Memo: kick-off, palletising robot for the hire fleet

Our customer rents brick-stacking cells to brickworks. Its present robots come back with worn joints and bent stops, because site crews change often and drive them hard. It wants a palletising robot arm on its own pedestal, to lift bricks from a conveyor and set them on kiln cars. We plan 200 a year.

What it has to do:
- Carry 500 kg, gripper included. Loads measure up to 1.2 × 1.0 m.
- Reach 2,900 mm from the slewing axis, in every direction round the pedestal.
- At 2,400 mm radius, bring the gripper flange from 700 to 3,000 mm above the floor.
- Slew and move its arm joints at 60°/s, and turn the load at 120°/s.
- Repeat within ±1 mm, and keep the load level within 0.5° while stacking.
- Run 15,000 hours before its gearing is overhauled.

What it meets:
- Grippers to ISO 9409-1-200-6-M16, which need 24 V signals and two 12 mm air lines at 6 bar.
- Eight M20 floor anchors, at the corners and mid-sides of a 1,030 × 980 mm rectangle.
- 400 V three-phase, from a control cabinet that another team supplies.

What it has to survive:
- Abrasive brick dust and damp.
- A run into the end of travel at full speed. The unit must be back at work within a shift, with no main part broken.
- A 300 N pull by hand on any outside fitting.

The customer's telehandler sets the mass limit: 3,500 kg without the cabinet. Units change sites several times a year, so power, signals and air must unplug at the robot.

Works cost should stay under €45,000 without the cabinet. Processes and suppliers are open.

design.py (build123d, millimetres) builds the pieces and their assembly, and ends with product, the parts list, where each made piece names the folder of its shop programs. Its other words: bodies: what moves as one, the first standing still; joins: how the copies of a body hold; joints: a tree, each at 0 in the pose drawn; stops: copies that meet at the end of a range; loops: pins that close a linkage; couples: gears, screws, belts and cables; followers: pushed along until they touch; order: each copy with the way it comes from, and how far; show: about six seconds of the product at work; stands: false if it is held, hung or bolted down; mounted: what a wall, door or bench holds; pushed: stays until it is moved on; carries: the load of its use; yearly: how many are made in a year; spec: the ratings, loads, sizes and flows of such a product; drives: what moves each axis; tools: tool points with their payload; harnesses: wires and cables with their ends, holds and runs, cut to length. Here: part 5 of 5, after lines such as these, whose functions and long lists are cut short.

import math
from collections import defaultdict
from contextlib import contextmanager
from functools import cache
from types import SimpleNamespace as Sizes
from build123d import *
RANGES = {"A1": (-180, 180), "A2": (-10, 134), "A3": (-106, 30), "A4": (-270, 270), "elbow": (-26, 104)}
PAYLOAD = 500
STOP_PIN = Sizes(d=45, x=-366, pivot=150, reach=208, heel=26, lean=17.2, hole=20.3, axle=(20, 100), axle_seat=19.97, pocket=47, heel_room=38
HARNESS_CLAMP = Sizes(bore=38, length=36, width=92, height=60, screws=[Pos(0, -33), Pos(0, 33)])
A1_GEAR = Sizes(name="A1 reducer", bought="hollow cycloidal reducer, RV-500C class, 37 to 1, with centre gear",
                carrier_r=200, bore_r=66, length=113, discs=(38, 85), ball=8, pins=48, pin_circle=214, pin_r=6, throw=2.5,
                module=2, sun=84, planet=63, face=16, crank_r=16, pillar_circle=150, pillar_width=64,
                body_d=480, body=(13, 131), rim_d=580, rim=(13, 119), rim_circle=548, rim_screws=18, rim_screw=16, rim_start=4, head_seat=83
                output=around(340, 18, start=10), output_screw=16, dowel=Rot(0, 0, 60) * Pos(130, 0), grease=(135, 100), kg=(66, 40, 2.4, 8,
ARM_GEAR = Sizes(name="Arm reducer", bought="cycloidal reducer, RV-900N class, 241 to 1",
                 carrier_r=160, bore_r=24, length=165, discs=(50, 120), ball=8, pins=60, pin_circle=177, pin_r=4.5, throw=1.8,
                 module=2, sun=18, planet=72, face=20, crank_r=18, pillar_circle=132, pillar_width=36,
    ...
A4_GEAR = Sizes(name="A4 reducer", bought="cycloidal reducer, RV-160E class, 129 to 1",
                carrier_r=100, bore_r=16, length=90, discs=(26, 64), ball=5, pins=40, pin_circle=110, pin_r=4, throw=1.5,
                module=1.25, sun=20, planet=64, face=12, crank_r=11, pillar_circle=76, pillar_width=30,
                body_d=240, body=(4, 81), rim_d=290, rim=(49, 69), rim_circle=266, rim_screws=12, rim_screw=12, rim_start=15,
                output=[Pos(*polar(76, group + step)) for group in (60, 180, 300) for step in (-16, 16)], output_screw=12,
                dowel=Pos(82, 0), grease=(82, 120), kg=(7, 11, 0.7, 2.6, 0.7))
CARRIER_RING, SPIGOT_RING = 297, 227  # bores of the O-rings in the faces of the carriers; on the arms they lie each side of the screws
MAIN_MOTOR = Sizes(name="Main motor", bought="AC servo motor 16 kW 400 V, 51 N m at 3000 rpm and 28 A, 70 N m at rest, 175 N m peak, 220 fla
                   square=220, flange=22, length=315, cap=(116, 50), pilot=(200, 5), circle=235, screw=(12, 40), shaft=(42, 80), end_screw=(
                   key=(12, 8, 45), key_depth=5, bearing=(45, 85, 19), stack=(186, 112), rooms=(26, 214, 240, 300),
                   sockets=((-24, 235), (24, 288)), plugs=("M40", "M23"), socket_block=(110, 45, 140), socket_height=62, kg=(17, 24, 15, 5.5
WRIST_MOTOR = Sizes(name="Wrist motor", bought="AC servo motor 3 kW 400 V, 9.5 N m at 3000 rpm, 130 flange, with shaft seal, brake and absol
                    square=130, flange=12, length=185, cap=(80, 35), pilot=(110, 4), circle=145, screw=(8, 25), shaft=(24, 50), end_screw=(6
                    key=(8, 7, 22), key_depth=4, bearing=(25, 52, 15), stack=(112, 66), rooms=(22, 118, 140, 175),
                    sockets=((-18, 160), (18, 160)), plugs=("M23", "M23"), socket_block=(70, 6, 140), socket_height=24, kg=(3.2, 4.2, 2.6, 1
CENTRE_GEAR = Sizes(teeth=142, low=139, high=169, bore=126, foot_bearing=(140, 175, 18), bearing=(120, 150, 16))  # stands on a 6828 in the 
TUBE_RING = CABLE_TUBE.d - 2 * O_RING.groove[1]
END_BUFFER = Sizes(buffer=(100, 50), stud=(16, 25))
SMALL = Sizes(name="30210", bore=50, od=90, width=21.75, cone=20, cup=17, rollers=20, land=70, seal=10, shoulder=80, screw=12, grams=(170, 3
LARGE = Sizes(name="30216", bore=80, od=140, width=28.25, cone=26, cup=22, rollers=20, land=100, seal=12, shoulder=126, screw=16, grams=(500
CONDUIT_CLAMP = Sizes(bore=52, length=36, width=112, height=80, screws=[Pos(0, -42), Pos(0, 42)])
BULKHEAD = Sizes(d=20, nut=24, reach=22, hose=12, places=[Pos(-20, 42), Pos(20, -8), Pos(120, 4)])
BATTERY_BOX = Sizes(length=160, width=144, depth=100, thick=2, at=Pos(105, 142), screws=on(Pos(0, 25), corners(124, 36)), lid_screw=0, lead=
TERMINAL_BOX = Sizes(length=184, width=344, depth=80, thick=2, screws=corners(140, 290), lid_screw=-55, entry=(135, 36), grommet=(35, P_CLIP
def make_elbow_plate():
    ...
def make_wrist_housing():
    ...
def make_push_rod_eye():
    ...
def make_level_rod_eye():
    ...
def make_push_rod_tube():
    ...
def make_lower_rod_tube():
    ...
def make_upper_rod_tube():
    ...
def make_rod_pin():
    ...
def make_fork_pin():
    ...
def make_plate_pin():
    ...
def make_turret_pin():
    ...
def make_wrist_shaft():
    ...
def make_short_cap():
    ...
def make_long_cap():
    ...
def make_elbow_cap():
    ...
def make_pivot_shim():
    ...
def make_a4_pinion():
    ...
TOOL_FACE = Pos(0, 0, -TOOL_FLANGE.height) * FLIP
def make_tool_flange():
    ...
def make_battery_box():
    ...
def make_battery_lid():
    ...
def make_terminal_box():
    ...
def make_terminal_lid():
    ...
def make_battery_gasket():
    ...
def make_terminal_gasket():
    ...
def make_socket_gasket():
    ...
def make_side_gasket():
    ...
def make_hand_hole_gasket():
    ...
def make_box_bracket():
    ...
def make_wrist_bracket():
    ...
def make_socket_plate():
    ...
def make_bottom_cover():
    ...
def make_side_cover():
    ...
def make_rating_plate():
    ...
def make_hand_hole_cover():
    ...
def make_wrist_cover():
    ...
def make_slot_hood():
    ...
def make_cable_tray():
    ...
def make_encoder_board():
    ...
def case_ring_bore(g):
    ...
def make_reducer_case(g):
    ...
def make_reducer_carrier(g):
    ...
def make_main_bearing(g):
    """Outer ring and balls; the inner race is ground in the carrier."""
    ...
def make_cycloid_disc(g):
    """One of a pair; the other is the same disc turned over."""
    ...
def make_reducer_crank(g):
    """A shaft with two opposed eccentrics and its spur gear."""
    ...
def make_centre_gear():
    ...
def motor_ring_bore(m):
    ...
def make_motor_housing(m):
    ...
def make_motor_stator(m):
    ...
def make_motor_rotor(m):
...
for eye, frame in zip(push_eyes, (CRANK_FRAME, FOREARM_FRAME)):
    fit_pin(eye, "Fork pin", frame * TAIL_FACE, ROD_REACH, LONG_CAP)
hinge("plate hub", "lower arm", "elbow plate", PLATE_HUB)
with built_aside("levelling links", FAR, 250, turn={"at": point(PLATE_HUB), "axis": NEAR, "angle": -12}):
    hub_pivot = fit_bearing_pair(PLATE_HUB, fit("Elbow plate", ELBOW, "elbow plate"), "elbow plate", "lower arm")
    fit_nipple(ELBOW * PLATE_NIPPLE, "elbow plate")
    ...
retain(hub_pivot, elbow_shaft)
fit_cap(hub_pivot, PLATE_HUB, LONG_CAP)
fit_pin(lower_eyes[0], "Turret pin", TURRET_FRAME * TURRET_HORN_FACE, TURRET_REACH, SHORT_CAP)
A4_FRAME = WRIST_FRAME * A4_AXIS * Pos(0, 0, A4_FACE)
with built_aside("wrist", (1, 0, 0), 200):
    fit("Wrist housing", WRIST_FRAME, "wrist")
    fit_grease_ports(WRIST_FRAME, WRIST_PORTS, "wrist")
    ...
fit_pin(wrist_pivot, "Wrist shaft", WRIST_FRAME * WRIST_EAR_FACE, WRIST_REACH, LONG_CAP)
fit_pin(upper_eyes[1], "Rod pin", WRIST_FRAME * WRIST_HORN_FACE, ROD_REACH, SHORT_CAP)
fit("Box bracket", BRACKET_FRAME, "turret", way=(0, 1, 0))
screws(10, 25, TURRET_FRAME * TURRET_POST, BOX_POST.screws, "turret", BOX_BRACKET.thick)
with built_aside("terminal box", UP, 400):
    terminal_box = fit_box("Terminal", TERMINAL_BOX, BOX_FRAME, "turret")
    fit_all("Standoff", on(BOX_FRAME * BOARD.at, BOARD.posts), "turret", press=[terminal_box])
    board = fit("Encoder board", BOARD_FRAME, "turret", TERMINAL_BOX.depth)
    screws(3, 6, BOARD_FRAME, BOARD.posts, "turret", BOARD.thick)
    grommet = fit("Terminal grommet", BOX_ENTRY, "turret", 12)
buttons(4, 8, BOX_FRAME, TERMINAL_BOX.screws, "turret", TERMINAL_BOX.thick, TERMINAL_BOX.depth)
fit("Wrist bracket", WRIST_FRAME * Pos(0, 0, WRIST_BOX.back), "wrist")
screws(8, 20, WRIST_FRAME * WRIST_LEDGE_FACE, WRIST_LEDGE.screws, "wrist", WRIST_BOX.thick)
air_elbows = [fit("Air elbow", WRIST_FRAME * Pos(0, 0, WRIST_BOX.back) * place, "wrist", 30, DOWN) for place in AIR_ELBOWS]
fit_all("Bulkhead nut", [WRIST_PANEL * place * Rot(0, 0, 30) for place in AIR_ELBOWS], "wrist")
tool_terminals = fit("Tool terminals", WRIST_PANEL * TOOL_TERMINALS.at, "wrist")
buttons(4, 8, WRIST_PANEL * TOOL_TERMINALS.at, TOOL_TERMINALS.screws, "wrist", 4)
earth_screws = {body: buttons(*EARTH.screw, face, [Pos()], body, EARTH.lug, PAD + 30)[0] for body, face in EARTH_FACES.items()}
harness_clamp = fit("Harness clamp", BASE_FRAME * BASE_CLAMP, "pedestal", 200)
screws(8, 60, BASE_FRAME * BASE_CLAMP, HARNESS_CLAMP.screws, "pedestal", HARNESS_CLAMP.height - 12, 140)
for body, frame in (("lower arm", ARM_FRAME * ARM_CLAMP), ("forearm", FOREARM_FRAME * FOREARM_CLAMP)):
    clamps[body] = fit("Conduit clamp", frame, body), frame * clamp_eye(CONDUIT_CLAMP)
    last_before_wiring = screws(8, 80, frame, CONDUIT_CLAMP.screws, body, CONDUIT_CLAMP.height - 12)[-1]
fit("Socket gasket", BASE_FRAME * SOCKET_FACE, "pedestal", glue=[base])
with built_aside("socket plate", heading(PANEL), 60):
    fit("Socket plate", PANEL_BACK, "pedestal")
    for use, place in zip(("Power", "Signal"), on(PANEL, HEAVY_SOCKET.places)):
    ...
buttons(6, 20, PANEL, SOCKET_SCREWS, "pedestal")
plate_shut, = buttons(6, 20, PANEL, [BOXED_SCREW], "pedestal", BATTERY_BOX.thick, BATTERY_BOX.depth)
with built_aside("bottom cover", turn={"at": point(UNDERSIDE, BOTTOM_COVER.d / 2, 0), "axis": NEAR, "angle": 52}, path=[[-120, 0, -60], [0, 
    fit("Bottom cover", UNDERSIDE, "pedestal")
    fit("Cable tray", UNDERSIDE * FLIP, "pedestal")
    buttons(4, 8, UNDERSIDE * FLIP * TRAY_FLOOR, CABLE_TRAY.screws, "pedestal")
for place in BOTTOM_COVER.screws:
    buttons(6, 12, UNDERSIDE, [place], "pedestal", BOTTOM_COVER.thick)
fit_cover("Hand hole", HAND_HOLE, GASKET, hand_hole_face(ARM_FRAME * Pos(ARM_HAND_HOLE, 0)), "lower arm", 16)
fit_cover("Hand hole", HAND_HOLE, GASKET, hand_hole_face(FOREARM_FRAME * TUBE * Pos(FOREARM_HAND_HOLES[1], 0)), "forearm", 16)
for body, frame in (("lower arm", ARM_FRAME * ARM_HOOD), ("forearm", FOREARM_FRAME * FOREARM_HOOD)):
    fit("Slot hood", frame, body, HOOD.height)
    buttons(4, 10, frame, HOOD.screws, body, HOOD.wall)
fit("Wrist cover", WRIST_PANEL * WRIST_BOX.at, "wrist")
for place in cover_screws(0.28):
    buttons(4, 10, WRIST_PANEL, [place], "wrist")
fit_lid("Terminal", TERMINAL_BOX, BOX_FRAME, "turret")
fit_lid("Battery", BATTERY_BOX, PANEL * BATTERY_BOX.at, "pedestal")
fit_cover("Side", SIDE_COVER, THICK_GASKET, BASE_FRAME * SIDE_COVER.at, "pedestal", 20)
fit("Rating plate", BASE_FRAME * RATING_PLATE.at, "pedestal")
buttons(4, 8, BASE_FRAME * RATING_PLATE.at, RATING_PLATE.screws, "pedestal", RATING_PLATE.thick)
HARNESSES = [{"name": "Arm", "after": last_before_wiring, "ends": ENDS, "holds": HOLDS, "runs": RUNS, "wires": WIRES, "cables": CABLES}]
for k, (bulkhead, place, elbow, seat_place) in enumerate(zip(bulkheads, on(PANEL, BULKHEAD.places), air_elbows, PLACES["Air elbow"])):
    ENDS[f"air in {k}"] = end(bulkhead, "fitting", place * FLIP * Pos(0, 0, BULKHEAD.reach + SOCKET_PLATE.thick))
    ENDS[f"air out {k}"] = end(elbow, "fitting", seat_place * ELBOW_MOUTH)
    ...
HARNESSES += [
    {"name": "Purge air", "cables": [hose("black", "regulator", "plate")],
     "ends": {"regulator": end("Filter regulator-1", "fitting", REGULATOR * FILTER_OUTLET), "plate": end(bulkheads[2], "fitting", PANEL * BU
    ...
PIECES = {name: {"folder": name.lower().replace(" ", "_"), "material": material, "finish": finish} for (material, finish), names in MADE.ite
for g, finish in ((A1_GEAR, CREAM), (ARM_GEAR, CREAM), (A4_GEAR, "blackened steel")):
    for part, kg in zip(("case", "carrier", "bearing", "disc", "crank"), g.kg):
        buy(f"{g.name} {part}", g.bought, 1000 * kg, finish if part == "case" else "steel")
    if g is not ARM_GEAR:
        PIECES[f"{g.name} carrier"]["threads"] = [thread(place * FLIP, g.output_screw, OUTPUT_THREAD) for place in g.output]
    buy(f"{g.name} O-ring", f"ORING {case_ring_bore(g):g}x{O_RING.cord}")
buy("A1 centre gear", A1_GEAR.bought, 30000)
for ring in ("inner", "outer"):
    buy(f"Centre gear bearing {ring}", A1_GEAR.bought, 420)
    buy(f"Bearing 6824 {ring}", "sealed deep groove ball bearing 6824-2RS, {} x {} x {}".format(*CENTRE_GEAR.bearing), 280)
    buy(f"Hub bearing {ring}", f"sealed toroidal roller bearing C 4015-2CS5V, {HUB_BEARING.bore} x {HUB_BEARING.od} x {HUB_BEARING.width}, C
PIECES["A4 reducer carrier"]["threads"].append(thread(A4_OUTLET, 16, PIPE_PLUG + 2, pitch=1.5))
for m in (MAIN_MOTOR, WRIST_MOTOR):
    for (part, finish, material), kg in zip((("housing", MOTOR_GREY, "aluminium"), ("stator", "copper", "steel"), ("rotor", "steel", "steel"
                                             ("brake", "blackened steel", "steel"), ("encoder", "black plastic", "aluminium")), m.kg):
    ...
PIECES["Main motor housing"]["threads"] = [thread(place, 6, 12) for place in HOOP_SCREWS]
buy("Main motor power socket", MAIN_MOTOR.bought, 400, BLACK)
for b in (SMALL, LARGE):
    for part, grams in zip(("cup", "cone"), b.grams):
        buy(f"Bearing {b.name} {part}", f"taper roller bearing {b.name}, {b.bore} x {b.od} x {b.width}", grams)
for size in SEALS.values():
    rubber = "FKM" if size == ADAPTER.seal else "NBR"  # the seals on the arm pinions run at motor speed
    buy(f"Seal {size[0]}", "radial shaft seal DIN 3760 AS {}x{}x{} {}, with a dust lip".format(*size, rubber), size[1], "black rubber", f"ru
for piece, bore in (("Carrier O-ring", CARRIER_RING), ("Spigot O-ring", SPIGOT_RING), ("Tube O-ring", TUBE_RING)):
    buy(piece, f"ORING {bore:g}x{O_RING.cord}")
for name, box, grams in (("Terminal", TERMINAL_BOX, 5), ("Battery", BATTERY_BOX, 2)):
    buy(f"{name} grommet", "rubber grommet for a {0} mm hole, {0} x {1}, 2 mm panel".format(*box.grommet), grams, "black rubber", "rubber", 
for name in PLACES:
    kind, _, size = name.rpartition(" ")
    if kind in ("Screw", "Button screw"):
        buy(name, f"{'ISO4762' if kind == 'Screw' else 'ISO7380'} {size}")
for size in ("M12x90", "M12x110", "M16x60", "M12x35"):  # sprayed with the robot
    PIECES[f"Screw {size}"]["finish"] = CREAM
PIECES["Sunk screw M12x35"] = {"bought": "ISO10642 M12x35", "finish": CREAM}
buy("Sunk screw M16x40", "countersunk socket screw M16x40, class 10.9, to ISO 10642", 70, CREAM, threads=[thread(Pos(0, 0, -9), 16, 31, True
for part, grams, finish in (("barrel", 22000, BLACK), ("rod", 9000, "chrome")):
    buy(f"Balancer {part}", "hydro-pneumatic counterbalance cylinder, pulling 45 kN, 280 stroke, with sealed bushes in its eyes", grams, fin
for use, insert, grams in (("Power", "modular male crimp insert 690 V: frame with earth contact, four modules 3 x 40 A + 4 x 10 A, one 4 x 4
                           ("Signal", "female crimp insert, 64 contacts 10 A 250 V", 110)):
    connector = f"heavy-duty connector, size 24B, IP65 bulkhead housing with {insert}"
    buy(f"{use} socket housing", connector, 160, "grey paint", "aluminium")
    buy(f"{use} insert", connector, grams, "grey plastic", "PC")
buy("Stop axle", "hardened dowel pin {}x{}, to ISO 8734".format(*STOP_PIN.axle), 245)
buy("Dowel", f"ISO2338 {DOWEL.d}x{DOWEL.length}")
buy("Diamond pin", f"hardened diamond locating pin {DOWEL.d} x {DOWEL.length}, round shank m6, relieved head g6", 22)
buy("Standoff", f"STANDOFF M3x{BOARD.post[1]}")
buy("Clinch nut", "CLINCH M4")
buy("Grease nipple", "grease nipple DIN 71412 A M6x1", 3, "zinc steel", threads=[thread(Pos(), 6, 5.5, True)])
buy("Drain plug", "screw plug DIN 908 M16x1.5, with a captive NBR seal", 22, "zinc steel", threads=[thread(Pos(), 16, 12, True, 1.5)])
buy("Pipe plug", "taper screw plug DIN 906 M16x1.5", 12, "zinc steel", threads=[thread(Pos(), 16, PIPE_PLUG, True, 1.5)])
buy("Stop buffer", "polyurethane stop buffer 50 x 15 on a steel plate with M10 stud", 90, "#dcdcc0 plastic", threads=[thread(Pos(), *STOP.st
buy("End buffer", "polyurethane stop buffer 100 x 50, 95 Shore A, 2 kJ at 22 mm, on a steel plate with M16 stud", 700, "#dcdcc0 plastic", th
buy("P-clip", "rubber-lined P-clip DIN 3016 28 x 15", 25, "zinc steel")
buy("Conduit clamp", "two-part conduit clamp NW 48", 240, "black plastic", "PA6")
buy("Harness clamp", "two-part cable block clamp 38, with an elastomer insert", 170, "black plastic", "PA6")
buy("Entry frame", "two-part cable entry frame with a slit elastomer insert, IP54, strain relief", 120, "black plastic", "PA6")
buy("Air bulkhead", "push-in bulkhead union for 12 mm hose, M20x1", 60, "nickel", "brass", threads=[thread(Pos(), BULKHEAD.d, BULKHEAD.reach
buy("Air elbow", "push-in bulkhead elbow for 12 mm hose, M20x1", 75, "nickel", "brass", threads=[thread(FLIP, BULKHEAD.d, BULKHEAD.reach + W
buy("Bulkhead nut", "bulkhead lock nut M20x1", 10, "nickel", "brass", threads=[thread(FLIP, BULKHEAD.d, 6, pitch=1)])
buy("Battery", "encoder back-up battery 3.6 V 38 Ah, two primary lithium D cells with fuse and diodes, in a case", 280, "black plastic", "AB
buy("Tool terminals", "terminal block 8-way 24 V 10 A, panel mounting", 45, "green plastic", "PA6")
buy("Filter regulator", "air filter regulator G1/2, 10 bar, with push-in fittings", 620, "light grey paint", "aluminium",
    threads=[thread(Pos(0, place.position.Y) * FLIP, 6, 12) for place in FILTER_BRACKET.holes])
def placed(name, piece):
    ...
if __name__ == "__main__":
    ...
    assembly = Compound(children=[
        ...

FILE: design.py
        *placed("Elbow cap", make_elbow_cap()),  # Elbow cap
        *placed("Push rod tube", make_push_rod_tube()),  # Push rod tube
        *placed("Push rod eye", make_push_rod_eye()),  # Push rod eye
        *placed("Rod pin", make_rod_pin()),  # Rod pin
        *placed("Fork pin", make_fork_pin()),  # Fork pin
        *placed("Plate pin", make_plate_pin()),  # Plate pin
        *placed("Pivot shim", make_pivot_shim()),  # Pivot shim
        *placed("Long cap", make_long_cap()),  # Long cap
        *placed("Elbow plate", make_elbow_plate()),  # Elbow plate
        *placed("Lower rod tube", make_lower_rod_tube()),  # Lower rod tube
        *placed("Level rod eye", make_level_rod_eye()),  # Level rod eye
        *placed("Upper rod tube", make_upper_rod_tube()),  # Upper rod tube
        *placed("Short cap", make_short_cap()),  # Short cap
        *placed("Turret pin", make_turret_pin()),  # Turret pin
        *placed("Wrist housing", make_wrist_housing()),  # Wrist housing
        *placed("Tool flange", make_tool_flange()),  # Tool flange
        *placed("A4 pinion", make_a4_pinion()),  # A4 pinion
        *placed("Wrist shaft", make_wrist_shaft()),  # Wrist shaft
        *placed("Box bracket", make_box_bracket()),  # Box bracket
        *placed("Terminal box", make_terminal_box()),  # Terminal box
        *placed("Encoder board", make_encoder_board()),  # Encoder board
        *placed("Wrist bracket", make_wrist_bracket()),  # Wrist bracket
        *placed("Socket plate", make_socket_plate()),  # Socket plate
        *placed("Battery box", make_battery_box()),  # Battery box
        *placed("Bottom cover", make_bottom_cover()),  # Bottom cover
        *placed("Cable tray", make_cable_tray()),  # Cable tray
        *placed("Hand hole cover", make_hand_hole_cover()),  # Hand hole cover
        *placed("Wrist cover", make_wrist_cover()),  # Wrist cover
        *placed("Terminal lid", make_terminal_lid()),  # Terminal lid
        *placed("Terminal gasket", make_terminal_gasket()),  # Terminal gasket
        *placed("Battery lid", make_battery_lid()),  # Battery lid
        *placed("Battery gasket", make_battery_gasket()),  # Battery gasket
        *placed("Side cover", make_side_cover()),  # Side cover
        *placed("Side gasket", make_side_gasket()),  # Side gasket
        *placed("Socket gasket", make_socket_gasket()),  # Socket gasket
        *placed("Hand hole gasket", make_hand_hole_gasket()),  # Hand hole gasket
        *placed("Slot hood", make_slot_hood()),  # Slot hood
        *placed("Rating plate", make_rating_plate()),  # Rating plate
        *placed("Filter regulator", make_filter_regulator()),  # Filter regulator
        *placed("Dowel", make_dowel()),  # Dowel
        *placed("Diamond pin", make_diamond_pin()),  # Diamond pin
        *placed("Seal 120", make_shaft_seal(*SEALS[120])),  # Seal 120
        *placed("Stop axle", make_dowel(*STOP_PIN.axle)),  # Stop axle
        *placed("Pipe plug", make_pipe_plug()),  # Pipe plug
        *placed("Entry frame", make_entry_frame()),  # Entry frame
        *placed("A1 reducer case", make_reducer_case(A1_GEAR)),  # A1 reducer case
        *placed("A1 reducer carrier", make_reducer_carrier(A1_GEAR)),  # A1 reducer carrier
        *placed("A1 reducer bearing", make_main_bearing(A1_GEAR)),  # A1 reducer bearing
        *placed("A1 centre gear", make_centre_gear()),  # A1 centre gear
        *placed("Centre gear bearing inner", make_ball_inner(*CENTRE_GEAR.foot_bearing)),  # Centre gear bearing inner
        *placed("Centre gear bearing outer", make_ball_outer(*CENTRE_GEAR.foot_bearing)),  # Centre gear bearing outer
        *placed("A1 reducer crank", make_reducer_crank(A1_GEAR)),  # A1 reducer crank
        *placed("A1 reducer disc", make_cycloid_disc(A1_GEAR)),  # A1 reducer disc
        *placed("A1 reducer O-ring", make_o_ring(case_ring_bore(A1_GEAR))),  # A1 reducer O-ring
        *placed("Carrier O-ring", make_o_ring(CARRIER_RING)),  # Carrier O-ring
        *placed("Bearing 6824 inner", make_ball_inner(*CENTRE_GEAR.bearing)),  # Bearing 6824 inner
        *placed("Bearing 6824 outer", make_ball_outer(*CENTRE_GEAR.bearing)),  # Bearing 6824 outer
        *placed("Tube O-ring", make_o_ring(TUBE_RING)),  # Tube O-ring
        *placed("Grease nipple", make_grease_nipple()),  # Grease nipple
        *placed("Drain plug", make_drain_plug()),  # Drain plug
        *placed("Main motor housing", make_motor_housing(MAIN_MOTOR)),  # Main motor housing
        *placed("Main motor stator", make_motor_stator(MAIN_MOTOR)),  # Main motor stator
        *placed("Main motor brake", make_motor_brake(MAIN_MOTOR)),  # Main motor brake
        *placed("Main motor encoder", make_motor_encoder(MAIN_MOTOR)),  # Main motor encoder
        *placed("Main motor rotor", make_motor_rotor(MAIN_MOTOR)),  # Main motor rotor
        *placed("Main motor bearing inner", make_ball_inner(*MAIN_MOTOR.bearing)),  # Main motor bearing inner
        *placed("Main motor bearing outer", make_ball_outer(*MAIN_MOTOR.bearing)),  # Main motor bearing outer
        *placed("Main motor socket", make_motor_socket(MAIN_MOTOR)),  # Main motor socket
        *placed("Main motor power socket", make_motor_socket(MAIN_MOTOR, "M40")),  # Main motor power socket
        *placed("Main motor key", make_key(MAIN_MOTOR)),  # Main motor key
        *placed("Main motor O-ring", make_o_ring(motor_ring_bore(MAIN_MOTOR))),  # Main motor O-ring
        *placed("P-clip", make_p_clip()),  # P-clip
        *placed("Stop buffer", make_stop_buffer()),  # Stop buffer
        *placed("End buffer", make_stop_buffer(END_BUFFER)),  # End buffer
        *placed("Hub bearing inner", make_hub_bearing_inner()),  # Hub bearing inner

        *placed("Hub bearing outer", make_hub_bearing_outer()),  # Hub bearing outer
        *placed("Balancer barrel", make_balancer_barrel()),  # Balancer barrel
        *placed("Balancer rod", make_balancer_rod()),  # Balancer rod
        *placed("Arm reducer case", make_reducer_case(ARM_GEAR)),  # Arm reducer case
        *placed("Arm reducer carrier", make_reducer_carrier(ARM_GEAR)),  # Arm reducer carrier
        *placed("Arm reducer bearing", make_main_bearing(ARM_GEAR)),  # Arm reducer bearing
        *placed("Arm reducer crank", make_reducer_crank(ARM_GEAR)),  # Arm reducer crank
        *placed("Arm reducer disc", make_cycloid_disc(ARM_GEAR)),  # Arm reducer disc
        *placed("Arm reducer O-ring", make_o_ring(case_ring_bore(ARM_GEAR))),  # Arm reducer O-ring
        *placed("Spigot O-ring", make_o_ring(SPIGOT_RING)),  # Spigot O-ring
        *placed("Seal 60", make_shaft_seal(*SEALS[60])),  # Seal 60
        *placed("Bearing 30216 cup", make_taper_cup(LARGE)),  # Bearing 30216 cup
        *placed("Bearing 30216 cone", make_taper_cone(LARGE)),  # Bearing 30216 cone
        *placed("Seal 100", make_shaft_seal(*SEALS[100])),  # Seal 100
        *placed("Bearing 30210 cup", make_taper_cup(SMALL)),  # Bearing 30210 cup
        *placed("Bearing 30210 cone", make_taper_cone(SMALL)),  # Bearing 30210 cone
        *placed("Seal 70", make_shaft_seal(*SEALS[70])),  # Seal 70
        *placed("A4 reducer case", make_reducer_case(A4_GEAR)),  # A4 reducer case
        *placed("A4 reducer carrier", make_reducer_carrier(A4_GEAR)),  # A4 reducer carrier
        *placed("A4 reducer bearing", make_main_bearing(A4_GEAR)),  # A4 reducer bearing
        *placed("A4 reducer crank", make_reducer_crank(A4_GEAR)),  # A4 reducer crank
        *placed("A4 reducer disc", make_cycloid_disc(A4_GEAR)),  # A4 reducer disc
        *placed("A4 reducer O-ring", make_o_ring(case_ring_bore(A4_GEAR))),  # A4 reducer O-ring
        *placed("Wrist motor housing", make_motor_housing(WRIST_MOTOR)),  # Wrist motor housing
        *placed("Wrist motor stator", make_motor_stator(WRIST_MOTOR)),  # Wrist motor stator
        *placed("Wrist motor brake", make_motor_brake(WRIST_MOTOR)),  # Wrist motor brake
        *placed("Wrist motor encoder", make_motor_encoder(WRIST_MOTOR)),  # Wrist motor encoder
        *placed("Wrist motor rotor", make_motor_rotor(WRIST_MOTOR)),  # Wrist motor rotor
        *placed("Wrist motor bearing inner", make_ball_inner(*WRIST_MOTOR.bearing)),  # Wrist motor bearing inner
        *placed("Wrist motor bearing outer", make_ball_outer(*WRIST_MOTOR.bearing)),  # Wrist motor bearing outer
        *placed("Wrist motor socket", make_motor_socket(WRIST_MOTOR)),  # Wrist motor socket
        *placed("Wrist motor key", make_key(WRIST_MOTOR)),  # Wrist motor key
        *placed("Wrist motor O-ring", make_o_ring(motor_ring_bore(WRIST_MOTOR))),  # Wrist motor O-ring
        *placed("Clinch nut", make_clinch_nut()),  # Clinch nut
        *placed("Standoff", make_standoff()),  # Standoff
        *placed("Terminal grommet", make_grommet(*TERMINAL_BOX.grommet)),  # Terminal grommet
        *placed("Air elbow", make_air_elbow()),  # Air elbow
        *placed("Bulkhead nut", make_bulkhead_nut()),  # Bulkhead nut
        *placed("Tool terminals", make_tool_terminals()),  # Tool terminals
        *placed("Conduit clamp", make_clamp(CONDUIT_CLAMP)),  # Conduit clamp
        *placed("Harness clamp", make_clamp(HARNESS_CLAMP)),  # Harness clamp
        *placed("Power socket housing", make_socket_housing()),  # Power socket housing
        *placed("Signal socket housing", make_socket_housing()),  # Signal socket housing
        *placed("Power insert", make_power_insert()),  # Power insert
        *placed("Signal insert", make_signal_insert()),  # Signal insert
        *placed("Air bulkhead", make_bulkhead()),  # Air bulkhead
        *placed("Battery grommet", make_grommet(*BATTERY_BOX.grommet)),  # Battery grommet
        *placed("Battery", make_battery()),  # Battery
        *placed("Button screw M4x6", make_button_screw(4, 6)),  # Button screw M4x6
        *placed("Button screw M4x8", make_button_screw(4, 8)),  # Button screw M4x8
        *placed("Button screw M4x10", make_button_screw(4, 10)),  # Button screw M4x10
        *placed("Button screw M6x12", make_button_screw(6, 12)),  # Button screw M6x12
        *placed("Button screw M6x16", make_button_screw(6, 16)),  # Button screw M6x16
        *placed("Button screw M6x20", make_button_screw(6, 20)),  # Button screw M6x20
        *placed("Sunk screw M12x35", make_sunk_screw(12, 35)),  # Sunk screw M12x35
        *placed("Sunk screw M16x40", make_sunk_screw(16, 40)),  # Sunk screw M16x40
        *placed("Screw M3x6", make_screw(3, 6)),  # Screw M3x6
        *placed("Screw M6x20", make_screw(6, 20)),  # Screw M6x20
        *placed("Screw M6x25", make_screw(6, 25)),  # Screw M6x25
        *placed("Screw M6x40", make_screw(6, 40)),  # Screw M6x40
        *placed("Screw M8x20", make_screw(8, 20)),  # Screw M8x20
        *placed("Screw M8x25", make_screw(8, 25)),  # Screw M8x25
        *placed("Screw M8x60", make_screw(8, 60)),  # Screw M8x60
        *placed("Screw M8x80", make_screw(8, 80)),  # Screw M8x80
        *placed("Screw M10x16", make_screw(10, 16)),  # Screw M10x16
        *placed("Screw M10x25", make_screw(10, 25)),  # Screw M10x25
        *placed("Screw M10x60", make_screw(10, 60)),  # Screw M10x60
        *placed("Screw M12x35", make_screw(12, 35)),  # Screw M12x35
        *placed("Screw M12x40", make_screw(12, 40)),  # Screw M12x40
        *placed("Screw M12x45", make_screw(12, 45)),  # Screw M12x45
        *placed("Screw M12x90", make_screw(12, 90)),  # Screw M12x90
        *placed("Screw M12x110", make_screw(12, 110)),  # Screw M12x110
        *placed("Screw M16x55", make_screw(16, 55)),  # Screw M16x55
        *placed("Screw M16x60", make_screw(16, 60)),  # Screw M16x60
        *placed("Screw M16x160", make_screw(16, 160)),  # Screw M16x160
        *placed("Screw M20x70", make_screw(20, 70)),  # Screw M20x70
    ])

product = {
    "name": "Four-axis brick-stacking robot, 500 kg, on its pedestal",
    "yearly": 200,
    "pieces": PIECES,
    "bodies": dict(BODIES),
    "joins": JOINS,
    "joints": JOINTS,
    "stops": [{"joint": "A1 stop", "at": end, "between": [stop_pin, pad]} for end, pad in zip((0, 2 * STOP_PIN.lean), stop_pads)]
             + [{"joint": "elbow", "at": end, "between": pair} for end, *pair in zip(RANGES["elbow"], forearm_buffers, arm_buffers)],
    "followers": [{"joint": "A1 stop", "between": [stop_pin, turret], "pushed": True}],
    "loops": LOOPS,
    "couples": COUPLES,
    "drives": DRIVES,
    "tools": [{"on": tool_flange, "at": point(A4_FRAME * TOOL_FACE), "payload_kg": PAYLOAD}],
    "carries": [{"on": [tool_flange], "newtons": round(9.81 * PAYLOAD)}],
    "harnesses": HARNESSES,
    "order": BENCH[0],
    "show": [
        {"move": {"A2": 75, "A3": -25}, "seconds": 1.3},
        {"move": {"A2": 95, "A3": -60}, "seconds": 0.8},
        {"move": {"A2": 50, "A3": -15}, "seconds": 0.9},
        {"move": {"A1": -100, "A4": 190}, "seconds": 1.6},
        {"move": {"A2": 90, "A3": -70}, "seconds": 1},
        {"move": {"A1": 0, "A2": 0, "A3": 0, "A4": 0}, "seconds": 1.6},
    ],
    "stands": False,
    "mounted": [floor_plate],  # on eight M20 anchors, which are set on site
    "spec": {
        "grams": 2700000,
        "volts": 400,
        "flows": [{"of": "air", "bar": 6, "in": point(inlet, 0, 0, BULKHEAD.reach - 3), "out": point(outlet, 0, 0, BULKHEAD.reach), "bore": BULKHEAD.hose - 4}
                  for inlet, outlet in zip(PLACES["Air bulkhead"], PLACES["Air elbow"])],
        "mates": [[tool_flange, "PCD 200"]],
    },
}
